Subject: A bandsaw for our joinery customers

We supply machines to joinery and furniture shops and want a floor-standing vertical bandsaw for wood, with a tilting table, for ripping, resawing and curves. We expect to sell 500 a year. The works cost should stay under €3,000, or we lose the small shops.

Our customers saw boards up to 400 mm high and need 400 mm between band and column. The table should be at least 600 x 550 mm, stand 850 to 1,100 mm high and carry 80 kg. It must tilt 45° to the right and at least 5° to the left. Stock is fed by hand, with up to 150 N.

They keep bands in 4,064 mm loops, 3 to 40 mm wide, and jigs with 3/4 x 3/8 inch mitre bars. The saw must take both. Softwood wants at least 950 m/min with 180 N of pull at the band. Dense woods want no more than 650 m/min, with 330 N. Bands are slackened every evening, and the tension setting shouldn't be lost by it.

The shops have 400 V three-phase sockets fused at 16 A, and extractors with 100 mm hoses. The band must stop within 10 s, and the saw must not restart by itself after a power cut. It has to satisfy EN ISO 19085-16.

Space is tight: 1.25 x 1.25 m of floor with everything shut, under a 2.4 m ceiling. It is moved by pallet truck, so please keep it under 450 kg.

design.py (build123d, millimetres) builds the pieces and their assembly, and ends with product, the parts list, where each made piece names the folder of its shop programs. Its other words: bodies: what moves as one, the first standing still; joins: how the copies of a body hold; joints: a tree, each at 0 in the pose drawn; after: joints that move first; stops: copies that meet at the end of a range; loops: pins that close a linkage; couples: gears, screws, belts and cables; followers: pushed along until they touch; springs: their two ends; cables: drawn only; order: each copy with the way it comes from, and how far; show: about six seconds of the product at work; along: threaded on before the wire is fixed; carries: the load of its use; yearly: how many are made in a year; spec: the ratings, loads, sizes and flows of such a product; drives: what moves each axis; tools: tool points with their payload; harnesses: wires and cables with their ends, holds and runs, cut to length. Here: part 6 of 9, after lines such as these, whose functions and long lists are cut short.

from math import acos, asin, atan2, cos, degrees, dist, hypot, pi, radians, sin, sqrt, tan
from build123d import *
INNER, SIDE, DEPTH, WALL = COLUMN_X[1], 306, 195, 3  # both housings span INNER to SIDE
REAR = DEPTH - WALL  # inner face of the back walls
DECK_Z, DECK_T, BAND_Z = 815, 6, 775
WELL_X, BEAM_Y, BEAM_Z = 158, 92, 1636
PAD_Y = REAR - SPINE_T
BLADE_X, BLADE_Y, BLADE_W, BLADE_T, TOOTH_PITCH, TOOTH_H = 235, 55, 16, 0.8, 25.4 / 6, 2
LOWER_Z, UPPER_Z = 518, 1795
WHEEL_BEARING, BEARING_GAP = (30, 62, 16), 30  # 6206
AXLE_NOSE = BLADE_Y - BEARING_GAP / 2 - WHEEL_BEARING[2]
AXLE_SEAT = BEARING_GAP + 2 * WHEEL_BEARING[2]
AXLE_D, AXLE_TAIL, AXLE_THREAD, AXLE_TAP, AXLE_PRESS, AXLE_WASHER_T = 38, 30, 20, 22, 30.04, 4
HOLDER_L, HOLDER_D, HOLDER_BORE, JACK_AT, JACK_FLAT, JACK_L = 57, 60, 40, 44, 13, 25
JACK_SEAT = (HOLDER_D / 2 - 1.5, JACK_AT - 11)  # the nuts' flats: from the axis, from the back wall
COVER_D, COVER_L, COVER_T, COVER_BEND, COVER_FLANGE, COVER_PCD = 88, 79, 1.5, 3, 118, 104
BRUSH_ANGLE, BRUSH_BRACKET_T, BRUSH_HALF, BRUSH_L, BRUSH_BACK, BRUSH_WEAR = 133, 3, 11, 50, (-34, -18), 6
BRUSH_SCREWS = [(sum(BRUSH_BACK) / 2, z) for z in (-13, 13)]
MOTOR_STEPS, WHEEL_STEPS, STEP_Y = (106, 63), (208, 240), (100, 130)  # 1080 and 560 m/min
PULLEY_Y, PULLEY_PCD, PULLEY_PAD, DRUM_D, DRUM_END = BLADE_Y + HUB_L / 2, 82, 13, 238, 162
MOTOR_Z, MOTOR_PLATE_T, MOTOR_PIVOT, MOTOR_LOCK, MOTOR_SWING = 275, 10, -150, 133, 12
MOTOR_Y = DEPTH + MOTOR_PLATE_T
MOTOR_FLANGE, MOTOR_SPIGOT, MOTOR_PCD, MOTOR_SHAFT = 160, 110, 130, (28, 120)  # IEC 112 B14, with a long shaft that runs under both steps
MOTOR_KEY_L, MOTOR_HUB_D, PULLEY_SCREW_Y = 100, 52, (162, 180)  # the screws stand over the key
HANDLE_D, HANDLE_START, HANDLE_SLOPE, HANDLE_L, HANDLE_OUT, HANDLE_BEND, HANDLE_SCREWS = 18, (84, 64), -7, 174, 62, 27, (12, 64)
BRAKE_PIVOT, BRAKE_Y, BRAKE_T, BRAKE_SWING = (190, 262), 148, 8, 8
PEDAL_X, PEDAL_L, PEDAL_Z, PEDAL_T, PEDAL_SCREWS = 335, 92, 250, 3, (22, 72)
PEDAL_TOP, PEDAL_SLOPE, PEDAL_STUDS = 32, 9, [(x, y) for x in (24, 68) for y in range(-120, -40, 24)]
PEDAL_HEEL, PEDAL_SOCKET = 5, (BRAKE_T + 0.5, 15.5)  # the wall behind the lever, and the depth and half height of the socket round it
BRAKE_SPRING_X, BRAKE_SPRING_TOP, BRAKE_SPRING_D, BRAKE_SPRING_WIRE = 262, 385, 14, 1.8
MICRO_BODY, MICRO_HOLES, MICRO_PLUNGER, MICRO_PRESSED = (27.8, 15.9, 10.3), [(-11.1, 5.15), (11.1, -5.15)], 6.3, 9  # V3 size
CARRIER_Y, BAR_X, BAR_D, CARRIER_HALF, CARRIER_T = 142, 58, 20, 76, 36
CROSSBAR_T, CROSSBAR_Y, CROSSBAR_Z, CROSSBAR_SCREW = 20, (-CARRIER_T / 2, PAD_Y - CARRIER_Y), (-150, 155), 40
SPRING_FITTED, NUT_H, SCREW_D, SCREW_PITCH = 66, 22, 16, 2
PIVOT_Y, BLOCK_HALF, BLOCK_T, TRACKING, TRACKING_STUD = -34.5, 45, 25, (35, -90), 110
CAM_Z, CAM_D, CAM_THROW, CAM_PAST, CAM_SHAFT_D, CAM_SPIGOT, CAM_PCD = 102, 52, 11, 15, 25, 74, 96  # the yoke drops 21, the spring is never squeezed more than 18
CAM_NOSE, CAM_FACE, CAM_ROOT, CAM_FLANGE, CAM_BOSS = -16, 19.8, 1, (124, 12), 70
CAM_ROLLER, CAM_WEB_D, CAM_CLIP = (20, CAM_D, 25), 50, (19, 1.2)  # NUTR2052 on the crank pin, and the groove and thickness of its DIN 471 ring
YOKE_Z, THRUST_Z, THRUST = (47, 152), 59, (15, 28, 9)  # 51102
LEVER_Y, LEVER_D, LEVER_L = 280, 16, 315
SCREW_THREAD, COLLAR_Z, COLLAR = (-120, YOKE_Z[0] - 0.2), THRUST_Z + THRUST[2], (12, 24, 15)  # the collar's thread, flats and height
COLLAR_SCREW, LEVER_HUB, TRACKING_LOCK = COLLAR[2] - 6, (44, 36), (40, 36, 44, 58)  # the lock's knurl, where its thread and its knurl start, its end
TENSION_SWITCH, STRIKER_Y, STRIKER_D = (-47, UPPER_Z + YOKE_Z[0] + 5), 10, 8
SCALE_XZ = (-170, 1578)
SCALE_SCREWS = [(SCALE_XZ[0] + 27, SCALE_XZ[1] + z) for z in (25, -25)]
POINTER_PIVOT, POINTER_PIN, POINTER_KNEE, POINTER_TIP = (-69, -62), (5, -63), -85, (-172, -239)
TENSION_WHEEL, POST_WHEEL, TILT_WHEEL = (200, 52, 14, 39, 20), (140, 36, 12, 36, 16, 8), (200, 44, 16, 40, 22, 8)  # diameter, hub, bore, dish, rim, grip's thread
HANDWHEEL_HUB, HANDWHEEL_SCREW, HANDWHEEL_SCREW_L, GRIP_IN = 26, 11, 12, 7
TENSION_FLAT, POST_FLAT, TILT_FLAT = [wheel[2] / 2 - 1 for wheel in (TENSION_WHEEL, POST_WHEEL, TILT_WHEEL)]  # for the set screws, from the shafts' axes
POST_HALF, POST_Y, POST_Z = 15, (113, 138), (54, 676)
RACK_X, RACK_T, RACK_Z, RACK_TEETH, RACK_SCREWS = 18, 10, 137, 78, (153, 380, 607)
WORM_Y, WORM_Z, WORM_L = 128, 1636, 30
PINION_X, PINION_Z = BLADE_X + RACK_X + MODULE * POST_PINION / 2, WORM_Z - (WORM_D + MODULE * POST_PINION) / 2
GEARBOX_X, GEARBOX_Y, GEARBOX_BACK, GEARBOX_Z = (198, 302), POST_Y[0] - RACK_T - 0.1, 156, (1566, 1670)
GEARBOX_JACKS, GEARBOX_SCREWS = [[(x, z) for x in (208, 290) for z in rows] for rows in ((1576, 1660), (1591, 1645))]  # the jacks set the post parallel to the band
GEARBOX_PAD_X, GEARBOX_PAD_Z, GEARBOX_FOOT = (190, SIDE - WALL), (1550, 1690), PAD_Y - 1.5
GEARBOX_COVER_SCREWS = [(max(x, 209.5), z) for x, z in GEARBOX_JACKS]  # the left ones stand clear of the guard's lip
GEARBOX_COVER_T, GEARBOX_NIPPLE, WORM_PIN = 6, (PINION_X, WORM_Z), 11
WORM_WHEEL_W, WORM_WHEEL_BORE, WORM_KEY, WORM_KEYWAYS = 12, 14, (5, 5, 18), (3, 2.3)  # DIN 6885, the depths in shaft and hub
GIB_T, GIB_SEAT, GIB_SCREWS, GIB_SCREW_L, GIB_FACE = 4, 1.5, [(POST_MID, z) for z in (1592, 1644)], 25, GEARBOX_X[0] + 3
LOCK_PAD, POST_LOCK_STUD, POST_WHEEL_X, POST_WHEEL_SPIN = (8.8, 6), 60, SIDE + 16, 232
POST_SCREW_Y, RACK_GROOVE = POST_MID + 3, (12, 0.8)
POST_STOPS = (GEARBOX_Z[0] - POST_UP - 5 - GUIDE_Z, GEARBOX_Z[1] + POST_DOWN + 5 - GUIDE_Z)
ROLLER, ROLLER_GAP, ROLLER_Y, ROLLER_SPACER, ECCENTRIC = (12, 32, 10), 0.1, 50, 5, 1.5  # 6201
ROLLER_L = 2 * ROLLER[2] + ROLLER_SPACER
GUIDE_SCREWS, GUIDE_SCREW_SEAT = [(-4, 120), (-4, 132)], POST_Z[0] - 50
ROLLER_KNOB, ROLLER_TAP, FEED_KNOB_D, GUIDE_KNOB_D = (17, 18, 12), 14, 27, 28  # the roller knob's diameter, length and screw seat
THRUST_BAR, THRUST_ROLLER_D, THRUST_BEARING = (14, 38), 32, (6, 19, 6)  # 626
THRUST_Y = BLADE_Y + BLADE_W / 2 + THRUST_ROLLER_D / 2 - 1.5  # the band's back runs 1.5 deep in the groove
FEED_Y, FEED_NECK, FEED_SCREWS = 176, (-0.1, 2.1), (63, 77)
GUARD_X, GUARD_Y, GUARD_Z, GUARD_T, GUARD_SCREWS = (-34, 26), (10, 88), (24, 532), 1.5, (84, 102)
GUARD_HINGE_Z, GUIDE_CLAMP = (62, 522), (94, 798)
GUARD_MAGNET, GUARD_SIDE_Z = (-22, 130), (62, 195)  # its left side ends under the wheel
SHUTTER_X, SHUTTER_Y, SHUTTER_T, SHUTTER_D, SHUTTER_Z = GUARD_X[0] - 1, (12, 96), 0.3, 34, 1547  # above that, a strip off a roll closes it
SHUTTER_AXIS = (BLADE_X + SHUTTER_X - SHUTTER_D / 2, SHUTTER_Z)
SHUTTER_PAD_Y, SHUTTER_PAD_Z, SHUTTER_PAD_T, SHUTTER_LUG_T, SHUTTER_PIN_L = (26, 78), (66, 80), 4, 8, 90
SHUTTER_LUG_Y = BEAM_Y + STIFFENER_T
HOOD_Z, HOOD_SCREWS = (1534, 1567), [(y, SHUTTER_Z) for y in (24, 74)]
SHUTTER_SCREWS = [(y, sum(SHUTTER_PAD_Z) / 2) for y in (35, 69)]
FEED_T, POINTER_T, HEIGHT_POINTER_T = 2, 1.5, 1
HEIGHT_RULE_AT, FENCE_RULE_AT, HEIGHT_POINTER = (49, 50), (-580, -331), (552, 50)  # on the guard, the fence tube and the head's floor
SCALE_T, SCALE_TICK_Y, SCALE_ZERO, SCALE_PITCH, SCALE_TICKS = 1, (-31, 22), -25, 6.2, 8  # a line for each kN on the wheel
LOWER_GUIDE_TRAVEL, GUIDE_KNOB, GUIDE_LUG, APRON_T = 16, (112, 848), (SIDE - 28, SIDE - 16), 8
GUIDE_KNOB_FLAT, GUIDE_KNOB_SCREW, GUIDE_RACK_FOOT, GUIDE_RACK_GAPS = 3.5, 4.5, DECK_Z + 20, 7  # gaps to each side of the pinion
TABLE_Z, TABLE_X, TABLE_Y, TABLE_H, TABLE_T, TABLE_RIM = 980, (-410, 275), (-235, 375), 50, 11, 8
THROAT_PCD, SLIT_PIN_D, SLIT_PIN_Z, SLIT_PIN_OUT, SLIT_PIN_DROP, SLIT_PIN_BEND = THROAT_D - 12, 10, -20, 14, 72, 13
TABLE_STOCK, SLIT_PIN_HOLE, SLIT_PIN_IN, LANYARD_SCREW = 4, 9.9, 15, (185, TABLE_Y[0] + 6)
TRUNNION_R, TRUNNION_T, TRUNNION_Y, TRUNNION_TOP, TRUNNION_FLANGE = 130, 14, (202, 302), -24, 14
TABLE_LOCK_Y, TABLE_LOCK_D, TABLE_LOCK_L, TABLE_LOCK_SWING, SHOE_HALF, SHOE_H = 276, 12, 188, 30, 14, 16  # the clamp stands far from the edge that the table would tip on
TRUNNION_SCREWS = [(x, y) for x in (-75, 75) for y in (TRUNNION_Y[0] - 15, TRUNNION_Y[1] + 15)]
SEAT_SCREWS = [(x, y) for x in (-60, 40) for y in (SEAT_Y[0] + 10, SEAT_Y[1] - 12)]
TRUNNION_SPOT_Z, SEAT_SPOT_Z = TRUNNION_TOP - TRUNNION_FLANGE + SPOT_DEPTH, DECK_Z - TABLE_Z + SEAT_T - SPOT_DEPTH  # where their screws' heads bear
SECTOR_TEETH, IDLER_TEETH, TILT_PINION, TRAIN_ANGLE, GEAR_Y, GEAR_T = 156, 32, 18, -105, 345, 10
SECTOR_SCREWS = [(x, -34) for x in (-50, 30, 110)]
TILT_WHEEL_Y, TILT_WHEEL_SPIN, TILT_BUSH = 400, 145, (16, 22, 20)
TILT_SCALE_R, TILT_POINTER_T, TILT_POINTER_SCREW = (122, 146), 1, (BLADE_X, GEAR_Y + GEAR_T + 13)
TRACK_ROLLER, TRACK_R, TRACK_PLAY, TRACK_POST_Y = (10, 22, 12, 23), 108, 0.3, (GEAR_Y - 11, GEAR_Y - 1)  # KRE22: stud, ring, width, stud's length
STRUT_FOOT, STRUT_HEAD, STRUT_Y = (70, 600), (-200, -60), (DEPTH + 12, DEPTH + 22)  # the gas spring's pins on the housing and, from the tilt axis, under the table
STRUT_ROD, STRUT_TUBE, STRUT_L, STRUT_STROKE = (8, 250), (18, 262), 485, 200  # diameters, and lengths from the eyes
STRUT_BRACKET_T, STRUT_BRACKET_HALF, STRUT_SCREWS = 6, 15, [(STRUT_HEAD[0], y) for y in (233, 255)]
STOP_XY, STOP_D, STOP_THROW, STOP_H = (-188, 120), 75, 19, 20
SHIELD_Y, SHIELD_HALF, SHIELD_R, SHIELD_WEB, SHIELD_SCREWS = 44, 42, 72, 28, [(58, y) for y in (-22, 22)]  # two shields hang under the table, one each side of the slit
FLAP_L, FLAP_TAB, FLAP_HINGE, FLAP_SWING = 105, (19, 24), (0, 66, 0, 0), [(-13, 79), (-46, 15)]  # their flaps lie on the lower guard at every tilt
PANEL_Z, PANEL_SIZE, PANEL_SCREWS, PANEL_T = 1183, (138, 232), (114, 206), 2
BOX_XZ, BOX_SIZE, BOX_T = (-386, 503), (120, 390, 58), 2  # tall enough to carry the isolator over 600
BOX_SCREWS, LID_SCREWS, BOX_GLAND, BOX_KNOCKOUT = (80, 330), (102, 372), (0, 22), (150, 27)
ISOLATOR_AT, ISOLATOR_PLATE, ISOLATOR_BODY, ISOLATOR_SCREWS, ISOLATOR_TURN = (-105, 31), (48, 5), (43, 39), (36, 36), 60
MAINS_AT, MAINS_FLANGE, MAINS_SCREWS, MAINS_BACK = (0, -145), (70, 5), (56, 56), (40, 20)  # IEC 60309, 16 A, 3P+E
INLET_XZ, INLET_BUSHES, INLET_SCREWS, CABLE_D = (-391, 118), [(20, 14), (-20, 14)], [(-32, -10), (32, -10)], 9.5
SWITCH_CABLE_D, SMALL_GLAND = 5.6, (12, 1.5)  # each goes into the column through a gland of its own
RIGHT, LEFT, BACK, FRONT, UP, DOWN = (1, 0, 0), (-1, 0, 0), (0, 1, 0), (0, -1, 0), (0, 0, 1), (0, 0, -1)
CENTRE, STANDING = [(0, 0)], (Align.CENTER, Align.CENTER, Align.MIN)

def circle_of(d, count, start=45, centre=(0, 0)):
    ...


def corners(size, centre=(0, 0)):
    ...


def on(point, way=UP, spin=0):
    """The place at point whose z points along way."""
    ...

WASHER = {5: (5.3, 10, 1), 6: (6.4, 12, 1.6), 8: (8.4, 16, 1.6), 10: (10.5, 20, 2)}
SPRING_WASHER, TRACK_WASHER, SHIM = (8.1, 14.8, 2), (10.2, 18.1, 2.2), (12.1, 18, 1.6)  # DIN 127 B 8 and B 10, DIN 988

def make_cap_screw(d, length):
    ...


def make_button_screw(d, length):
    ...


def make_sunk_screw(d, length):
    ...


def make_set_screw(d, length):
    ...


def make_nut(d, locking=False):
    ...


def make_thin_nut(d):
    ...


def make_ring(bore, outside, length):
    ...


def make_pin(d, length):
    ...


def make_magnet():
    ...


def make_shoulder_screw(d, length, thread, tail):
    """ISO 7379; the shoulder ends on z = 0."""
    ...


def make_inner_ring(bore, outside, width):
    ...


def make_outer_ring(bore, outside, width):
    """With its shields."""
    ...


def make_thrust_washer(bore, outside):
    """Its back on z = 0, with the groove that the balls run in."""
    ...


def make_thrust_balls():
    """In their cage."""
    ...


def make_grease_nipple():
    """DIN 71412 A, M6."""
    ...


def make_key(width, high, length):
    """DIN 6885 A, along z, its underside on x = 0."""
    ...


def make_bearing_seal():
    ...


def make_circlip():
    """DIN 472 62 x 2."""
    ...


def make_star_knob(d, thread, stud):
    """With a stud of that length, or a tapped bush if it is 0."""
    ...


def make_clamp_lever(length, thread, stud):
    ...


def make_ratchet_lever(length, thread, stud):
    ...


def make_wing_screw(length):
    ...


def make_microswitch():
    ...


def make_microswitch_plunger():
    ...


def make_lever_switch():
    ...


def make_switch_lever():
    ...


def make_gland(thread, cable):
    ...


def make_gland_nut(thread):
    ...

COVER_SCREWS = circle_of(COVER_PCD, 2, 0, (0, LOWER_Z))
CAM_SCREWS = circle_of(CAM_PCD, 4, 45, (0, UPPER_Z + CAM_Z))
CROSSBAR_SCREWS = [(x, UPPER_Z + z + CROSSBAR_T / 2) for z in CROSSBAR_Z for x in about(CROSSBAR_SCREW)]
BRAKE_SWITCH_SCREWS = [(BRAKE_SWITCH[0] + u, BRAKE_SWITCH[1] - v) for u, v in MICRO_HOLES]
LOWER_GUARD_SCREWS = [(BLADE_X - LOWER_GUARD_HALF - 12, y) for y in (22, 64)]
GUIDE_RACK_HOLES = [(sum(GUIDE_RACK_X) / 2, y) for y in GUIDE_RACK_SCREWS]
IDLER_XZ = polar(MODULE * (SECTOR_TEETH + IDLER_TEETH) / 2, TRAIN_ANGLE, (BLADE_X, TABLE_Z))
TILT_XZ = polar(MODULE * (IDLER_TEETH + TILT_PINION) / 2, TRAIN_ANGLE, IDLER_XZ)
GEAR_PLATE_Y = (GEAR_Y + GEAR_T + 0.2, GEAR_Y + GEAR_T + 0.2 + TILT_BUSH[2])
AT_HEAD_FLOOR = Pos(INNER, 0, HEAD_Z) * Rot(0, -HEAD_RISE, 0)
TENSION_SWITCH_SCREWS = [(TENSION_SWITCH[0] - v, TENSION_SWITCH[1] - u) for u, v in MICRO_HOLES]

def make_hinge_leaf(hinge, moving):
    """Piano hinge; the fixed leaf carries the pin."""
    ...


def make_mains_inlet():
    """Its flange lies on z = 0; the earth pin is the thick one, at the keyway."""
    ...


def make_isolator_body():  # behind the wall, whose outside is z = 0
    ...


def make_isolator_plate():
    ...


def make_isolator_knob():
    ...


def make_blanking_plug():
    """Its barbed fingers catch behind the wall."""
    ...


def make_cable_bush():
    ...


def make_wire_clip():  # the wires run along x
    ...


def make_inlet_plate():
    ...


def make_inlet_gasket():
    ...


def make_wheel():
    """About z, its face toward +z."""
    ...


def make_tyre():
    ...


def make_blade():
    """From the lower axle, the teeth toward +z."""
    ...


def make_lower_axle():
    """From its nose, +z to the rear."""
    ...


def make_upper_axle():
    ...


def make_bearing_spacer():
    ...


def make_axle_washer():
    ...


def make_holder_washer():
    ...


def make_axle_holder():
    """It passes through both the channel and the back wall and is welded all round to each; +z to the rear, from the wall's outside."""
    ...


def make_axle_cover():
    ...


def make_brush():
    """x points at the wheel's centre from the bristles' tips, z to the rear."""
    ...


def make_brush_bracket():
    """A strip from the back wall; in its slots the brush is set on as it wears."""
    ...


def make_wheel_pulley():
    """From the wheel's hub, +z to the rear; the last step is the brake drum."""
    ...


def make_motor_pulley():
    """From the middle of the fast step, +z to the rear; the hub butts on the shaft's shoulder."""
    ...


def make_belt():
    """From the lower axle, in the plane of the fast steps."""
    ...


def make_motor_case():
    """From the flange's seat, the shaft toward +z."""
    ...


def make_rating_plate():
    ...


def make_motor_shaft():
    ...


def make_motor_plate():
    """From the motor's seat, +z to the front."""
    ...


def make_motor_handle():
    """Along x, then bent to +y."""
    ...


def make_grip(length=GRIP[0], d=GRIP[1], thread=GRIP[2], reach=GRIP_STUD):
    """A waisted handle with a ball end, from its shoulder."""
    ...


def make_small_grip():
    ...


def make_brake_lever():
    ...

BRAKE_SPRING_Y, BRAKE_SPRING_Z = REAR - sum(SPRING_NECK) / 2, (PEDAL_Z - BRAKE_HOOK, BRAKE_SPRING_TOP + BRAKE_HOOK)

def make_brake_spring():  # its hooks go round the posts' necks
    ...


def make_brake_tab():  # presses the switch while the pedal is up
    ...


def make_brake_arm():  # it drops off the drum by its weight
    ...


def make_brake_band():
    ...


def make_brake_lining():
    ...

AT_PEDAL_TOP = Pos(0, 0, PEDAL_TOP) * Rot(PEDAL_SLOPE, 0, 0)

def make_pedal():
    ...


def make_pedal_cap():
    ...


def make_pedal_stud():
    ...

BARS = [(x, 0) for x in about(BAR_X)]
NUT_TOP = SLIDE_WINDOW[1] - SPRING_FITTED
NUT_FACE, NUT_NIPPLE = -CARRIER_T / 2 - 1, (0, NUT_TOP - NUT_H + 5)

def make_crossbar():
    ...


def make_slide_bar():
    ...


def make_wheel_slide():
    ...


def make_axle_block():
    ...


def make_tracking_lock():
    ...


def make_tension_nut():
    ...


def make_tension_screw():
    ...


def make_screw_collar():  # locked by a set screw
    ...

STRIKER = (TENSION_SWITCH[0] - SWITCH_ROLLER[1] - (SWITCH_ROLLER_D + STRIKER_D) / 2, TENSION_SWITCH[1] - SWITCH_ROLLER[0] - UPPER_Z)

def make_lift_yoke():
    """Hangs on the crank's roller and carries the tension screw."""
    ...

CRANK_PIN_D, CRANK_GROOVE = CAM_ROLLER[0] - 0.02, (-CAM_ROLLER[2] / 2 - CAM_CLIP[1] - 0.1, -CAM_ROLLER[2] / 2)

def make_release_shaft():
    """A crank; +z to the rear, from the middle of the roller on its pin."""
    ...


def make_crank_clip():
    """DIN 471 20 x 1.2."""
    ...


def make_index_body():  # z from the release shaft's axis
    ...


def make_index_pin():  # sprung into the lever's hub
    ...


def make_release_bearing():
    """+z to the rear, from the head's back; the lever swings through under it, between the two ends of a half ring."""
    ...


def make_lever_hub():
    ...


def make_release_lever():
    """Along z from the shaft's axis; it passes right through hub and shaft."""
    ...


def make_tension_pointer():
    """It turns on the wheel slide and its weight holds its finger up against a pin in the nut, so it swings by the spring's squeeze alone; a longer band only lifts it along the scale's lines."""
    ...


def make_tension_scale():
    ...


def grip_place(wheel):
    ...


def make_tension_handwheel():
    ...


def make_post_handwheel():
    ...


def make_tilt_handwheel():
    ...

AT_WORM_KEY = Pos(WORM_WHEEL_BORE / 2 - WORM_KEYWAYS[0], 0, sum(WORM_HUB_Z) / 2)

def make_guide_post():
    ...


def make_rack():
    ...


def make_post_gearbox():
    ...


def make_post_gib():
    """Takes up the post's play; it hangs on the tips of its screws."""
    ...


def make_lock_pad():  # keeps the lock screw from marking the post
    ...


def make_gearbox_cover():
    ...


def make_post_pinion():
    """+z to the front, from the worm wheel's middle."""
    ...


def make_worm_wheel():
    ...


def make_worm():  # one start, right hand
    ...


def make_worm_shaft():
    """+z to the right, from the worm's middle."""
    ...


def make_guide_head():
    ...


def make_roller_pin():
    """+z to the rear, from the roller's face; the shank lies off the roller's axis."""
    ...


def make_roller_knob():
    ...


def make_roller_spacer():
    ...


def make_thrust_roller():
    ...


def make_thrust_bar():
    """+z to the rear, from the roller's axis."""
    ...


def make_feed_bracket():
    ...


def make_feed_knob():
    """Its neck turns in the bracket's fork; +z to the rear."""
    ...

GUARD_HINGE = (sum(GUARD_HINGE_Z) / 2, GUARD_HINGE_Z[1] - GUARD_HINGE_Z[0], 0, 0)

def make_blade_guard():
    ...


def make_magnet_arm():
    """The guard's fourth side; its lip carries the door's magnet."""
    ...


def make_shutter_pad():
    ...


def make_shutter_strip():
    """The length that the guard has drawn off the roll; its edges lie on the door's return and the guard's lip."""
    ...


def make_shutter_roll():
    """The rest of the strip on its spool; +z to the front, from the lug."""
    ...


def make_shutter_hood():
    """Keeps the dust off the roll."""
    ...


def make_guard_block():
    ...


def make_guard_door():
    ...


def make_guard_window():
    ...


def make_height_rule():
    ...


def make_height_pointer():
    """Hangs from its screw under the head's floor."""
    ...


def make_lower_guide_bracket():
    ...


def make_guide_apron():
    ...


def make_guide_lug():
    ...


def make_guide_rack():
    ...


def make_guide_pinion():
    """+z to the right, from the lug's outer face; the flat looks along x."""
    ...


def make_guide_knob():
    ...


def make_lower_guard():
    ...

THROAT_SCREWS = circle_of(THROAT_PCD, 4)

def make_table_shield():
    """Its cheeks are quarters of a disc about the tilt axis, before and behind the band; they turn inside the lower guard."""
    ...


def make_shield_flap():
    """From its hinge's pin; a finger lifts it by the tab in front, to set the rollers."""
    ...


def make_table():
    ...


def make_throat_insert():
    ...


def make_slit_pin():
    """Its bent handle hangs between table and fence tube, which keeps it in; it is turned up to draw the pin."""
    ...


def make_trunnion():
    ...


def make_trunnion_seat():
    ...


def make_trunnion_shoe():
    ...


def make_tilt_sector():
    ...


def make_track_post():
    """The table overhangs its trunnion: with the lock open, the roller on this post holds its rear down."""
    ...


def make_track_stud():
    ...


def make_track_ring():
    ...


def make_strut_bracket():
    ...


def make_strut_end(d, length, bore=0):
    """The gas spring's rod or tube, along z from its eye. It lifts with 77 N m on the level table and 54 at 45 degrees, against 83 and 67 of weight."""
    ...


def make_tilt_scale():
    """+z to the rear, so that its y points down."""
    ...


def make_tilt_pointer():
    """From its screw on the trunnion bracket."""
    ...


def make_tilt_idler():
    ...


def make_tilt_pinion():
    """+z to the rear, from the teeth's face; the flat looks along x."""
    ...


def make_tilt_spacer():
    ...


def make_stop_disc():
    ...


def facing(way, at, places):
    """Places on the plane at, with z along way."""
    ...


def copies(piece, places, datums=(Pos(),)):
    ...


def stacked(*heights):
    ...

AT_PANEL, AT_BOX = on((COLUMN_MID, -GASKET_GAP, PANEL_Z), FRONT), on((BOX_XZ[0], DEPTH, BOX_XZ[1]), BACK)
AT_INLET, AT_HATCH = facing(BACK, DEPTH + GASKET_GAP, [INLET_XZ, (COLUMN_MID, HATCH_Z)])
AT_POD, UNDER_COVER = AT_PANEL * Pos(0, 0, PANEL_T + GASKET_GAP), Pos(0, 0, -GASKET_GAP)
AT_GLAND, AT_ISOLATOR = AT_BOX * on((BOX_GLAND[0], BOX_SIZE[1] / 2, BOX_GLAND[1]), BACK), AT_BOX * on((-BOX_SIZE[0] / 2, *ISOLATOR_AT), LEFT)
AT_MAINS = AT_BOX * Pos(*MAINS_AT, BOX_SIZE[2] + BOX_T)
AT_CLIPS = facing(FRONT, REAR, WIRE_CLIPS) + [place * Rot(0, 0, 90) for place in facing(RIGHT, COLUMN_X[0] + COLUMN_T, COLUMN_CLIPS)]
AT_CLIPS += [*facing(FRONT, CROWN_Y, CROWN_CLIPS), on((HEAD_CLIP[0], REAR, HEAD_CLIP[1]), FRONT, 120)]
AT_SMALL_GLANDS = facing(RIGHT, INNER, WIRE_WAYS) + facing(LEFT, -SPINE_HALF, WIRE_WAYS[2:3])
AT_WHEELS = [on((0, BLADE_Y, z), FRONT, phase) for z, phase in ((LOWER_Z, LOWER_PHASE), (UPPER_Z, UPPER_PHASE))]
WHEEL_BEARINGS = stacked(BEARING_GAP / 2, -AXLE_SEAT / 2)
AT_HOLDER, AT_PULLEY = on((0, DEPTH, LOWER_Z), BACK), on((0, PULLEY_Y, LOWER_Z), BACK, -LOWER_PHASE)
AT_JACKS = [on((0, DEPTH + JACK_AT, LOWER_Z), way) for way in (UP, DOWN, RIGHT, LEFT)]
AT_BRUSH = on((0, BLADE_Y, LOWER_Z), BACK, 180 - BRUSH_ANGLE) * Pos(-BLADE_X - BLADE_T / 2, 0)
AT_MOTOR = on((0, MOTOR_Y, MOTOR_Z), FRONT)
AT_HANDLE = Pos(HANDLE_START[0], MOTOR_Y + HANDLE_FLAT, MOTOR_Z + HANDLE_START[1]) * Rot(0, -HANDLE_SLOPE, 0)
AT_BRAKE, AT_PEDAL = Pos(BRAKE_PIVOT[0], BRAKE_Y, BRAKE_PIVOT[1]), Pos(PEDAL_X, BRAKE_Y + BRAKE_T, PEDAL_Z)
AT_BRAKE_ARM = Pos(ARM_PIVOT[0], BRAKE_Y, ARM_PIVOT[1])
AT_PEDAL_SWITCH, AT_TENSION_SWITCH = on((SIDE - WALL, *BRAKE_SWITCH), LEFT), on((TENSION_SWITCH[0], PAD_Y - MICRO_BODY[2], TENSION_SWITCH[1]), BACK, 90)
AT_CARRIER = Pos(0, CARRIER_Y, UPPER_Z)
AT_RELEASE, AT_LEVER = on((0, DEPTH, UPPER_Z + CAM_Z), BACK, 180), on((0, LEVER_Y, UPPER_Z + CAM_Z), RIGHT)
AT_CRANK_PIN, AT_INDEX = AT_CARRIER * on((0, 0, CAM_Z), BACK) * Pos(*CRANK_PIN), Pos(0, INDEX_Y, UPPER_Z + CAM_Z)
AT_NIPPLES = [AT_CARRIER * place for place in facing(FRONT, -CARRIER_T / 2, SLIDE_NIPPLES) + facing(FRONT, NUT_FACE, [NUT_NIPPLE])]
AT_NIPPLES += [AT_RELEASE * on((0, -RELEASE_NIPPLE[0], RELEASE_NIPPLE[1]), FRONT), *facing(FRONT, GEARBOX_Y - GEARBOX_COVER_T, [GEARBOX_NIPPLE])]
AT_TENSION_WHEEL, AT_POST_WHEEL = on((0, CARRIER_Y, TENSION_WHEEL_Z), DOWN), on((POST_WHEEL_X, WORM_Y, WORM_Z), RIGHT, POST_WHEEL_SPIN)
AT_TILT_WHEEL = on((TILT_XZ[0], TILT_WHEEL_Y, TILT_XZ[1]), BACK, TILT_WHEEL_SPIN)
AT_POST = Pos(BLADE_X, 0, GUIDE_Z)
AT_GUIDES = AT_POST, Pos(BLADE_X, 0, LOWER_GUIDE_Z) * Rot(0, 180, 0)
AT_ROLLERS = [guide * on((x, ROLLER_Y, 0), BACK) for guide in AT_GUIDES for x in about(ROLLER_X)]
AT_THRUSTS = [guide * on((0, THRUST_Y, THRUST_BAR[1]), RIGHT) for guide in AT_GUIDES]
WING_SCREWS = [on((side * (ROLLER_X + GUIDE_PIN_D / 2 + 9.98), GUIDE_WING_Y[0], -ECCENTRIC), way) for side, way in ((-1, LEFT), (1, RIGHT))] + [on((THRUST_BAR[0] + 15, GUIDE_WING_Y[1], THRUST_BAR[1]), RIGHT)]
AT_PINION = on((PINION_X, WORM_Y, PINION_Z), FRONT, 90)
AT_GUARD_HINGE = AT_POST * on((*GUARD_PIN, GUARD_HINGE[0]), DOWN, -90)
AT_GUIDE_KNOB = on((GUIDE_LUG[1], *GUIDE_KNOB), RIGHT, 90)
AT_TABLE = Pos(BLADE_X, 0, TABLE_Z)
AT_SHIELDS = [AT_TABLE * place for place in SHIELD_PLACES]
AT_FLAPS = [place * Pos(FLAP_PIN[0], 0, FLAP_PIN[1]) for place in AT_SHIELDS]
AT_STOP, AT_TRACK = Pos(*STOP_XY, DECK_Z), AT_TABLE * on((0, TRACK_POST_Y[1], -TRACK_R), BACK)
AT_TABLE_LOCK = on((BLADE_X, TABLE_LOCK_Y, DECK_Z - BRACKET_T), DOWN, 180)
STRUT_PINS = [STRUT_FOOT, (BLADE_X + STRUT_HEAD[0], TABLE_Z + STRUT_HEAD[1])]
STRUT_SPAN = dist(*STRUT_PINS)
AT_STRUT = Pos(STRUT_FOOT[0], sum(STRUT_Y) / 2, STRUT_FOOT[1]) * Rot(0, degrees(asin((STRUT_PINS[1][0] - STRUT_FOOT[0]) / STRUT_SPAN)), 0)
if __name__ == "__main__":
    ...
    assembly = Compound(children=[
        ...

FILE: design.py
        AT_MAINS * make_mains_inlet(),  # Mains inlet
        *copies(make_button_screw(4, 12), facing(UP, MAINS_FLANGE[1], corners(MAINS_SCREWS)), AT_MAINS),  # Mains inlet screw
        *copies(make_nut(4), facing(DOWN, -BOX_T, corners(MAINS_SCREWS)), AT_MAINS),  # Mains inlet nut
        AT_ISOLATOR * make_isolator_body(),  # Isolator body
        AT_ISOLATOR * make_isolator_plate(),  # Isolator plate
        AT_ISOLATOR * make_isolator_knob(),  # Isolator knob
        *copies(make_button_screw(4, 16), facing(UP, ISOLATOR_PLATE[1], corners(ISOLATOR_SCREWS)), AT_ISOLATOR),  # Isolator screw
        AT_BOX * on((BOX_SIZE[0] / 2, *BOX_KNOCKOUT), RIGHT) * make_blanking_plug(),  # Blanking plug
        AT_GLAND * make_gland(20, CABLE_D),  # Cable gland
        AT_GLAND * Pos(0, 0, -BOX_T - 5) * make_gland_nut(20),  # Gland nut
        AT_INLET * UNDER_COVER * make_inlet_gasket(),  # Inlet gasket
        AT_INLET * make_inlet_plate(),  # Inlet plate
        *copies(make_button_screw(5, 10), facing(UP, PANEL_T, INLET_SCREWS), AT_INLET),  # Inlet screw
        *copies(make_cable_bush(), facing(UP, PANEL_T, INLET_BUSHES), AT_INLET),  # Cable bush
        *copies(make_gland(SMALL_GLAND[0], SWITCH_CABLE_D), AT_SMALL_GLANDS),  # Small gland
        *copies(make_wire_clip(), AT_CLIPS),  # Wire clip

        *copies(make_wheel(), AT_WHEELS),  # Wheel
        *copies(make_tyre(), AT_WHEELS),  # Tyre
        *copies(make_circlip(), stacked(BEARING_GAP / 2 - 2, -BEARING_GAP / 2), AT_WHEELS),  # Wheel circlip
        *copies(make_outer_ring(*WHEEL_BEARING), WHEEL_BEARINGS, AT_WHEELS),  # Wheel bearing outer
        *copies(make_inner_ring(*WHEEL_BEARING), WHEEL_BEARINGS, AT_WHEELS),  # Wheel bearing inner
        *copies(make_bearing_seal(), stacked(AXLE_SEAT / 2 - 0.5, 0.1 - AXLE_SEAT / 2), AT_WHEELS),  # Wheel bearing seal
        *copies(make_bearing_spacer(), stacked(-BEARING_GAP / 2), AT_WHEELS),  # Bearing spacer
        *copies(make_axle_washer(), stacked(AXLE_SEAT / 2), AT_WHEELS),  # Axle washer
        *copies(make_ring(*SPRING_WASHER), stacked(AXLE_SEAT / 2 + AXLE_WASHER_T), AT_WHEELS),  # Axle lock washer
        *copies(make_cap_screw(8, 20), stacked(AXLE_SEAT / 2 + AXLE_WASHER_T + SPRING_WASHER[2]), AT_WHEELS),  # Axle screw
        on((0, BLADE_Y, LOWER_Z), FRONT) * make_blade(),  # Blade
        on((0, AXLE_NOSE, LOWER_Z), BACK) * make_lower_axle(),  # Lower axle
        on((0, AXLE_NOSE, UPPER_Z), BACK) * make_upper_axle(),  # Upper axle
        AT_HOLDER * make_axle_holder(),  # Axle holder

        AT_HOLDER * Pos(0, 0, HOLDER_L) * make_holder_washer(),  # Holder washer
        AT_HOLDER * Pos(0, 0, HOLDER_L + AXLE_WASHER_T) * make_thin_nut(AXLE_THREAD),  # Axle nut
        *copies(make_set_screw(10, JACK_L), stacked(JACK_FLAT + JACK_L), AT_JACKS),  # Jack screw
        *copies(make_thin_nut(10), stacked(JACK_SEAT[0]), AT_JACKS),  # Jack nut
        on((0, DEPTH + COVER_L - COVER_T, LOWER_Z), FRONT) * make_axle_cover(),  # Axle cover
        *copies(make_button_screw(5, 6), facing(BACK, DEPTH + COVER_T, COVER_SCREWS)),  # Axle cover screw
        AT_BRUSH * make_brush(),  # Brush
        AT_BRUSH * make_brush_bracket(),  # Brush bracket
        *copies(make_button_screw(5, 35), facing(FRONT, -BRUSH_HALF, BRUSH_SCREWS), AT_BRUSH),  # Brush bolt
        *copies(make_ring(*WASHER[5]), facing(BACK, BRUSH_HALF + BRUSH_BRACKET_T, BRUSH_SCREWS), AT_BRUSH),  # Brush washer
        *copies(make_nut(5), facing(BACK, BRUSH_HALF + BRUSH_BRACKET_T + WASHER[5][2], BRUSH_SCREWS), AT_BRUSH),  # Brush nut

        AT_PULLEY * make_wheel_pulley(),  # Wheel pulley
        *copies(make_ring(*SPRING_WASHER), facing(UP, PULLEY_PAD, circle_of(PULLEY_PCD, 4)), AT_PULLEY),  # Pulley lock washer
        *copies(make_cap_screw(8, 25), facing(UP, PULLEY_PAD + SPRING_WASHER[2], circle_of(PULLEY_PCD, 4)), AT_PULLEY),  # Pulley screw
        on((0, STEP_Y[0], LOWER_Z), FRONT) * make_belt(),  # Belt
        on((0, STEP_Y[0], MOTOR_Z), BACK, -90) * make_motor_pulley(),  # Motor pulley
        *copies(make_set_screw(8, 8), facing(UP, MOTOR_Z + 25, [(0, y) for y in PULLEY_SCREW_Y])),  # Pulley set screw
        AT_MOTOR * make_motor_case(),  # Motor case
        AT_MOTOR * make_motor_shaft(),  # Motor shaft
        AT_MOTOR * make_rating_plate(),  # Rating plate
        AT_MOTOR * make_motor_plate(),  # Motor plate
        *copies(make_sunk_screw(8, 25), facing(UP, MOTOR_PLATE_T, circle_of(MOTOR_PCD, 4)), AT_MOTOR),  # Motor screw
        on((MOTOR_PIVOT, MOTOR_Y + 0.2, MOTOR_Z), BACK) * make_ring(*SHIM),  # Motor shim
        on((MOTOR_PIVOT, REAR, MOTOR_Z), BACK) * make_shoulder_screw(12, 15, 10, 14),  # Motor pivot
        on((MOTOR_LOCK, MOTOR_Y, MOTOR_Z), BACK) * make_ring(*WASHER[10]),  # Motor lock washer
        on((MOTOR_LOCK, MOTOR_Y + WASHER[10][2], MOTOR_Z), BACK, 75) * make_clamp_lever(92, 10, 25),  # Motor lock lever
        AT_HANDLE * make_motor_handle(),  # Motor handle
        *copies(make_button_screw(6, 25), facing(BACK, HANDLE_D / 2, [(s, 0) for s in HANDLE_SCREWS]), AT_HANDLE),  # Handle screw
        *copies(make_grip(), [AT_HANDLE * on((HANDLE_L, HANDLE_OUT, 0), BACK), AT_LEVER * Pos(0, 0, LEVER_L)]),  # Grip

        AT_BRAKE * make_brake_lever(),  # Brake lever
        AT_BRAKE * make_brake_tab(),  # Brake tab
        AT_BRAKE_ARM * make_brake_arm(),  # Brake arm
        AT_BRAKE_ARM * make_brake_band(),  # Brake band
        AT_BRAKE_ARM * make_brake_lining(),  # Brake lining
        *copies(make_ring(*SHIM), facing(FRONT, -0.2, CENTRE), [AT_BRAKE, AT_BRAKE_ARM]),  # Brake shim
        *copies(make_shoulder_screw(12, 10, 10, 16), facing(FRONT, BRAKE_T + 0.2, CENTRE), [AT_BRAKE, AT_BRAKE_ARM]),  # Brake pivot
        Pos(BRAKE_SPRING_X, BRAKE_SPRING_Y, BRAKE_SPRING_Z[0]) * make_brake_spring(),  # Brake spring
        AT_PEDAL * make_pedal(),  # Pedal
        AT_PEDAL * Pos(PEDAL_L, 0, 0) * make_pedal_cap(),  # Pedal cap
        *copies(make_pedal_stud(), facing(UP, 0, PEDAL_STUDS), AT_PEDAL * AT_PEDAL_TOP),  # Pedal stud
        *copies(make_button_screw(8, 12), facing(BACK, PEDAL_HEEL, [(s, 0) for s in PEDAL_SCREWS]), AT_PEDAL),  # Pedal screw
        AT_PEDAL_SWITCH * make_microswitch(),  # Microswitch body
        AT_PEDAL_SWITCH * make_microswitch_plunger(),  # Microswitch plunger
        AT_TENSION_SWITCH * make_lever_switch(),  # Tension switch body
        AT_TENSION_SWITCH * make_switch_lever(),  # Tension switch lever
        *copies(make_button_screw(3, 16), facing(RIGHT, SIDE, BRAKE_SWITCH_SCREWS) + facing(FRONT, PAD_Y - MICRO_BODY[2], TENSION_SWITCH_SCREWS)),  # Microswitch screw
        *copies(make_nut(3), facing(LEFT, SIDE - WALL - MICRO_BODY[2], BRAKE_SWITCH_SCREWS)),  # Microswitch nut

        *copies(make_crossbar(), stacked(*CROSSBAR_Z), AT_CARRIER),  # Crossbar
        *copies(make_cap_screw(10, 30), facing(BACK, DEPTH, CROSSBAR_SCREWS)),  # Crossbar screw
        *copies(make_slide_bar(), facing(UP, CROSSBAR_Z[0], BARS), AT_CARRIER),  # Slide bar
        *copies(make_set_screw(6, 8), facing(FRONT, -BAR_D / 2 - 7.98, [(x, z + CROSSBAR_T / 2) for z in CROSSBAR_Z for x, _ in BARS]), AT_CARRIER),  # Bar set screw
        AT_CARRIER * make_wheel_slide(),  # Wheel slide
        AT_CARRIER * make_axle_block(),  # Axle block
        AT_CARRIER * on((-60, PIVOT_Y, 0), RIGHT) * make_pin(12, 120),  # Axle pivot pin
        *copies(make_star_knob(56, 10, TRACKING_STUD), facing(BACK, PIVOT_Y + BLOCK_T / 2 + TRACKING_STUD, [TRACKING]), AT_CARRIER),  # Tracking knob
        *copies(make_tracking_lock(), facing(BACK, CARRIER_T / 2, [TRACKING]), AT_CARRIER),  # Tracking lock
        AT_CARRIER * Pos(0, 0, NUT_TOP) * make_ring(21, 38.5, SPRING_FITTED),  # Tension spring
        AT_CARRIER * make_tension_nut(),  # Tension nut
        AT_CARRIER * make_tension_screw(),  # Tension screw
        AT_CARRIER * Pos(0, 0, THRUST_Z) * make_thrust_washer(THRUST[0] + 1, THRUST[1]),  # Thrust bearing housing washer
        AT_CARRIER * Pos(0, 0, THRUST_Z + THRUST[2] / 2) * make_thrust_balls(),  # Thrust bearing balls
        AT_CARRIER * on((0, 0, COLLAR_Z), DOWN) * make_thrust_washer(THRUST[0], THRUST[1] - 0.2),  # Thrust bearing shaft washer
        AT_CARRIER * Pos(0, 0, COLLAR_Z) * make_screw_collar(),  # Screw collar
        AT_CARRIER * on((0, -COLLAR[1] / 2, COLLAR_Z + COLLAR_SCREW), FRONT) * make_set_screw(6, 6),  # Collar set screw
        AT_CARRIER * make_lift_yoke(),  # Lift yoke
        *copies(make_pin(STRIKER_D, 30), facing(BACK, STRIKER_Y, [STRIKER]), AT_CARRIER),  # Striker pin
        AT_CARRIER * on((0, 0, CAM_Z), BACK) * make_release_shaft(),  # Release shaft
        AT_CRANK_PIN * Pos(0, 0, CRANK_GROOVE[1]) * make_inner_ring(*CAM_ROLLER),  # Crank roller inner
        AT_CRANK_PIN * Pos(0, 0, CRANK_GROOVE[1] + 0.5) * make_outer_ring(*CAM_ROLLER[:2], CAM_ROLLER[2] - 1),  # Crank roller outer
        AT_CRANK_PIN * Pos(0, 0, CRANK_GROOVE[1] - CAM_CLIP[1]) * make_crank_clip(),  # Crank circlip
        AT_INDEX * make_index_body(),  # Index plunger body
        AT_INDEX * make_index_pin(),  # Index plunger pin
        AT_RELEASE * make_release_bearing(),  # Release bearing
        *copies(make_cap_screw(8, 25), facing(BACK, DEPTH + CAM_FLANGE[1], CAM_SCREWS)),  # Release bearing screw
        AT_RELEASE * Pos(0, 0, LEVER_Y - DEPTH) * make_lever_hub(),  # Lever hub
        AT_LEVER * make_release_lever(),  # Release lever
        AT_RELEASE * Pos(0, 0, LEVER_Y - DEPTH + LEVER_D / 2 + 10) * make_set_screw(8, 10),  # Lever set screw
        AT_CARRIER * make_tension_pointer(),  # Tension pointer
        *copies(make_shoulder_screw(5, 3, 4, 6), facing(FRONT, -CARRIER_T / 2, [POINTER_PIVOT]), AT_CARRIER),  # Pointer pivot
        *copies(make_ring(*WASHER[5]), facing(FRONT, -CARRIER_T / 2, [POINTER_PIVOT]), AT_CARRIER),  # Pointer washer
        *copies(make_pin(4, 10), facing(FRONT, NUT_FACE + 6, [POINTER_PIN]), AT_CARRIER),  # Pointer pin
        *copies(make_tension_scale(), facing(FRONT, BEAM_Y, [SCALE_XZ])),  # Tension scale
        *copies(make_button_screw(4, 6), facing(FRONT, BEAM_Y - SCALE_T, SCALE_SCREWS)),  # Scale screw
        AT_TENSION_WHEEL * make_tension_handwheel(),  # Tension handwheel
        AT_TENSION_WHEEL * on((TENSION_FLAT + HANDWHEEL_SCREW_L, 0, HANDWHEEL_SCREW), RIGHT) * make_set_screw(6, HANDWHEEL_SCREW_L),  # Handwheel set screw-1

        Pos() * make_post_gearbox(),  # Post gearbox
        *copies(make_cap_screw(8, 30), facing(BACK, DEPTH, GEARBOX_SCREWS)),  # Gearbox screw
        *copies(make_set_screw(8, 12), facing(BACK, GEARBOX_FOOT + 12, GEARBOX_JACKS)),  # Gearbox jack screw
        Pos() * make_gearbox_cover(),  # Gearbox cover
        *copies(make_cap_screw(6, 16), facing(FRONT, GEARBOX_Y - GEARBOX_COVER_T, GEARBOX_COVER_SCREWS)),  # Cover screw
        *copies(make_grease_nipple(), AT_NIPPLES),  # Grease nipple
        AT_PINION * make_post_pinion(),  # Post pinion
        AT_PINION * AT_WORM_KEY * make_key(*WORM_KEY),  # Worm wheel key
        AT_PINION * make_worm_wheel(),  # Worm wheel
        on((PINION_X, WORM_Y, WORM_Z), RIGHT, -90) * make_worm(),  # Worm
        on((PINION_X + WORM_PIN, WORM_Y - 9, WORM_Z), BACK) * make_pin(3, 18),  # Worm pin
        on((PINION_X, WORM_Y, WORM_Z), RIGHT) * make_worm_shaft(),  # Worm shaft
        AT_POST_WHEEL * make_post_handwheel(),  # Post handwheel
        AT_POST_WHEEL * on((POST_FLAT + HANDWHEEL_SCREW_L, 0, HANDWHEEL_SCREW), RIGHT) * make_set_screw(6, HANDWHEEL_SCREW_L),  # Handwheel set screw-2
        *copies(make_small_grip(), [AT_POST_WHEEL * grip_place(POST_WHEEL), AT_TILT_WHEEL * grip_place(TILT_WHEEL)]),  # Small grip
        on((BLADE_X, POST_Y[1], WORM_Z), BACK) * make_lock_pad(),  # Lock pad
        on((BLADE_X, POST_Y[1] + LOCK_PAD[1] + POST_LOCK_STUD, WORM_Z), BACK) * make_star_knob(56, 8, POST_LOCK_STUD),  # Post lock knob
        Pos() * make_post_gib(),  # Post gib
        *copies(make_set_screw(6, GIB_SCREW_L), facing(LEFT, BLADE_X - POST_HALF - 0.05 - GIB_T + GIB_SEAT - GIB_SCREW_L, GIB_SCREWS)),  # Gib screw
        *copies(make_thin_nut(6), facing(LEFT, GIB_FACE, GIB_SCREWS)),  # Gib nut
        AT_POST * make_guide_post(),  # Guide post
        AT_POST * make_rack(),  # Rack
        *copies(make_sunk_screw(5, 20), facing(FRONT, POST_Y[0] - RACK_T + RACK_GROOVE[1], [(0, z) for z in RACK_SCREWS]), AT_POST),  # Rack screw
        *copies(make_cap_screw(6, 8), facing(RIGHT, POST_HALF, [(POST_SCREW_Y, z) for z in POST_STOPS]), AT_POST),  # Post stop screw
        *copies(make_guide_head(), AT_GUIDES),  # Guide head
        *copies(make_cap_screw(6, 60), facing(DOWN, GUIDE_SCREW_SEAT, GUIDE_SCREWS), AT_GUIDES),  # Guide head screw
        *copies(make_wing_screw(10), WING_SCREWS, AT_GUIDES),  # Wing screw
        *copies(make_roller_pin(), AT_ROLLERS),  # Roller pin
        *copies(make_inner_ring(*ROLLER), stacked(0, ROLLER_L - ROLLER[2]), AT_ROLLERS),  # Side roller inner
        *copies(make_outer_ring(*ROLLER), stacked(0, ROLLER_L - ROLLER[2]), AT_ROLLERS),  # Side roller outer
        *copies(make_roller_spacer(), stacked(ROLLER[2]), AT_ROLLERS),  # Roller spacer
        *copies(make_roller_knob(), facing(DOWN, 0, CENTRE), AT_ROLLERS),  # Roller knob
        *copies(make_cap_screw(5, 20), facing(DOWN, -ROLLER_KNOB[2], CENTRE), AT_ROLLERS),  # Roller screw
        *copies(make_thrust_bar(), facing(BACK, THRUST_Y, [THRUST_BAR]), AT_GUIDES),  # Thrust bar
        *copies(make_thrust_roller(), AT_THRUSTS),  # Thrust roller
        *copies(make_outer_ring(*THRUST_BEARING), stacked(-3), AT_THRUSTS),  # Thrust roller outer
        *copies(make_inner_ring(*THRUST_BEARING), stacked(-3), AT_THRUSTS),  # Thrust roller inner
        *copies(make_ring(6.2, 10, 7), stacked(3), AT_THRUSTS),  # Thrust spacer
        *copies(make_button_screw(6, 20), facing(DOWN, -3, CENTRE), AT_THRUSTS),  # Thrust screw
        AT_POST * make_feed_bracket(),  # Feed bracket
        *copies(make_ring(*WASHER[6]), facing(RIGHT, POST_HALF + FEED_T, [(POST_SCREW_Y, z) for z in FEED_SCREWS]), AT_POST),  # Feed bracket washer
        *copies(make_button_screw(6, 12), facing(RIGHT, POST_HALF + FEED_T + WASHER[6][2], [(POST_SCREW_Y, z) for z in FEED_SCREWS]), AT_POST),  # Feed bracket screw
        *copies(make_feed_knob(), facing(BACK, FEED_Y, [THRUST_BAR]), AT_POST),  # Feed knob
        AT_POST * make_blade_guard(),  # Blade guard
        AT_POST * make_magnet_arm(),  # Magnet arm
        AT_POST * make_shutter_pad(),  # Shutter pad
        AT_POST * make_shutter_strip(),  # Shutter strip
        Pos() * make_shutter_hood(),  # Shutter hood
        *copies(make_shutter_roll(), facing(FRONT, SHUTTER_LUG_Y, [SHUTTER_AXIS])),  # Shutter roll
        *copies(make_shoulder_screw(10, SHUTTER_PIN_L, 8, 13), facing(FRONT, SHUTTER_LUG_Y, [SHUTTER_AXIS])),  # Shutter pivot
        *copies(make_button_screw(4, 5), [AT_POST * place for place in facing(LEFT, SHUTTER_X - SHUTTER_T, SHUTTER_SCREWS)] + facing(RIGHT, WELL_X - 2 + GUARD_T, HOOD_SCREWS)),  # Shutter screw
        AT_POST * make_guard_block(),  # Guard block
        *copies(make_button_screw(5, 35), facing(FRONT, GUARD_Y[1] - GUARD_T, [(0, z) for z in GUARD_SCREWS]), AT_POST),  # Guard screw
        AT_GUARD_HINGE * make_hinge_leaf(GUARD_HINGE, False),  # Guard hinge fixed leaf
        AT_GUARD_HINGE * Rot(0, 0, -90) * make_hinge_leaf(GUARD_HINGE, True),  # Guard hinge moving leaf
        AT_POST * make_guard_door(),  # Guard door
        *copies(make_magnet(), facing(BACK, GUARD_Y[0] + GUARD_T, [GUARD_MAGNET]), AT_POST),  # Guard magnet
        AT_POST * Pos(0, GUARD_Y[0] + GUARD_T) * make_guard_window(),  # Guard window
        AT_POST * on((GUARD_X[1], *HEIGHT_RULE_AT), RIGHT, 90) * make_height_rule(),  # Height rule
        AT_HEAD_FLOOR * Pos(*HEIGHT_POINTER) * make_height_pointer(),  # Height pointer
        *copies(make_button_screw(4, 6), facing(DOWN, -HEIGHT_POINTER_T, [HEIGHT_POINTER]), AT_HEAD_FLOOR),  # Height pointer screw
        Pos() * make_lower_guide_bracket(),  # Lower guide bracket
        on((SIDE + APRON_T, *GUIDE_CLAMP), RIGHT, -125) * make_clamp_lever(63, 8, 20),  # Guide lock lever
        Pos() * make_guide_apron(),  # Guide apron
        Pos() * make_guide_lug(),  # Guide lug
        Pos() * make_guide_rack(),  # Guide rack
        *copies(make_cap_screw(4, 25), facing(UP, GUIDE_RACK_FOOT, GUIDE_RACK_HOLES)),  # Guide rack screw
        AT_GUIDE_KNOB * make_guide_pinion(),  # Guide pinion
        AT_GUIDE_KNOB * make_guide_knob(),  # Guide knob
        AT_GUIDE_KNOB * on((GUIDE_KNOB_FLAT + 5, 0, GUIDE_KNOB_SCREW), RIGHT) * make_set_screw(4, 5),  # Knob set screw
        Pos() * make_lower_guard(),  # Lower guard
        *copies(make_button_screw(5, 8), facing(UP, DECK_Z + GUARD_T, LOWER_GUARD_SCREWS)),  # Lower guard screw

        AT_TABLE * make_table(),  # Table
        AT_TABLE * Pos(0, BLADE_Y) * make_throat_insert(),  # Throat insert
        *copies(make_set_screw(4, 5), facing(UP, -1, THROAT_SCREWS), AT_TABLE * Pos(0, BLADE_Y)),  # Levelling screw
        AT_TABLE * on((0, TABLE_Y[0], SLIT_PIN_Z), FRONT) * make_slit_pin(),  # Slit pin
        *copies(make_button_screw(4, 8), facing(DOWN, -TABLE_H, [LANYARD_SCREW]), AT_TABLE),  # Lanyard screw
        *copies(make_table_shield(), AT_SHIELDS),  # Table shield
        *copies(make_button_screw(4, 6), facing(DOWN, -TABLE_T - GUARD_T, SHIELD_SCREWS), AT_SHIELDS),  # Shield screw
        *copies(make_hinge_leaf(FLAP_HINGE, False), [on((0, 0, 0), BACK, 180)], AT_FLAPS),  # Flap hinge fixed leaf
        *copies(make_hinge_leaf(FLAP_HINGE, True), [on((0, 0, 0), BACK, 90)], AT_FLAPS),  # Flap hinge moving leaf
        *copies(make_shield_flap(), [AT_FLAPS[0], AT_FLAPS[1] * Pos(GUARD_T, 0) * Rot(0, 0, 180)]),  # Shield flap
        AT_TABLE * make_trunnion(),  # Trunnion

        *copies(make_cap_screw(8, 25), facing(DOWN, TRUNNION_SPOT_Z, TRUNNION_SCREWS), AT_TABLE),  # Trunnion screw
        AT_TABLE * make_trunnion_seat(),  # Trunnion seat
        *copies(make_cap_screw(8, 20), facing(UP, SEAT_SPOT_Z, SEAT_SCREWS), AT_TABLE),  # Seat screw
        AT_TABLE * make_trunnion_shoe(),  # Trunnion shoe
        AT_TABLE_LOCK * make_ratchet_lever(TABLE_LOCK_L, TABLE_LOCK_D, 70),  # Table lock lever
        AT_TABLE * make_strut_bracket(),  # Strut bracket
        *copies(make_cap_screw(8, 16), facing(DOWN, TRUNNION_TOP - STRUT_BRACKET_T, STRUT_SCREWS), AT_TABLE),  # Strut bracket screw
        AT_STRUT * make_strut_end(*STRUT_ROD),  # Gas strut rod
        AT_STRUT * on((0, 0, STRUT_SPAN), DOWN) * make_strut_end(*STRUT_TUBE, STRUT_ROD[0] + 0.1),  # Gas strut tube
        *copies(make_shoulder_screw(10, 10, 8, 11), facing(BACK, STRUT_Y[0], STRUT_PINS)),  # Strut pivot
        AT_TABLE * make_tilt_sector(),  # Tilt sector
        *copies(make_cap_screw(8, 20), facing(FRONT, GEAR_Y, SECTOR_SCREWS), AT_TABLE),  # Sector screw
        AT_TABLE * on((0, GEAR_Y + GEAR_T, 0), BACK) * make_tilt_scale(),  # Tilt scale
        Pos(*TILT_POINTER_SCREW, DECK_Z) * make_tilt_pointer(),  # Tilt pointer
        Pos(*TILT_POINTER_SCREW, DECK_Z + TILT_POINTER_T) * make_button_screw(4, 6),  # Tilt pointer screw
        *copies(make_ring(*TILT_BUSH), facing(BACK, GEAR_PLATE_Y[0], [TILT_XZ])),  # Tilt bush
        on((IDLER_XZ[0], GEAR_Y + GEAR_T, IDLER_XZ[1]), FRONT, TRAIN_ANGLE + 180 / IDLER_TEETH) * make_tilt_idler(),  # Tilt idler
        *copies(make_shoulder_screw(10, 10, 8, 13), facing(FRONT, GEAR_PLATE_Y[0], [IDLER_XZ])),  # Idler screw
        AT_TILT_WHEEL * Pos(0, 0, GEAR_Y - TILT_WHEEL_Y) * make_tilt_pinion(),  # Tilt pinion
        *copies(make_tilt_spacer(), facing(FRONT, TILT_WHEEL_Y, [TILT_XZ])),  # Tilt spacer
        AT_TILT_WHEEL * make_tilt_handwheel(),  # Tilt handwheel
        AT_TILT_WHEEL * on((TILT_FLAT + HANDWHEEL_SCREW_L, 0, HANDWHEEL_SCREW), RIGHT) * make_set_screw(6, HANDWHEEL_SCREW_L),  # Handwheel set screw-3
        AT_STOP * make_stop_disc(),  # Stop disc
        AT_STOP * make_shoulder_screw(10, STOP_H, 8, 13),  # Stop pivot
        AT_STOP * on((0, 0, -DECK_T), DOWN) * make_nut(8),  # Stop pivot nut
        AT_TABLE * make_track_post(),  # Track post
        AT_TRACK * make_track_stud(),  # Track roller stud
        AT_TRACK * Pos(0, 0, 0.65) * make_track_ring(),  # Track roller ring
        AT_TABLE * on((0, TRACK_POST_Y[0], -TRACK_R), FRONT) * make_ring(*TRACK_WASHER),  # Track lock washer
        AT_TABLE * on((0, TRACK_POST_Y[0] - TRACK_WASHER[2], -TRACK_R), FRONT) * make_nut(10),  # Track nut
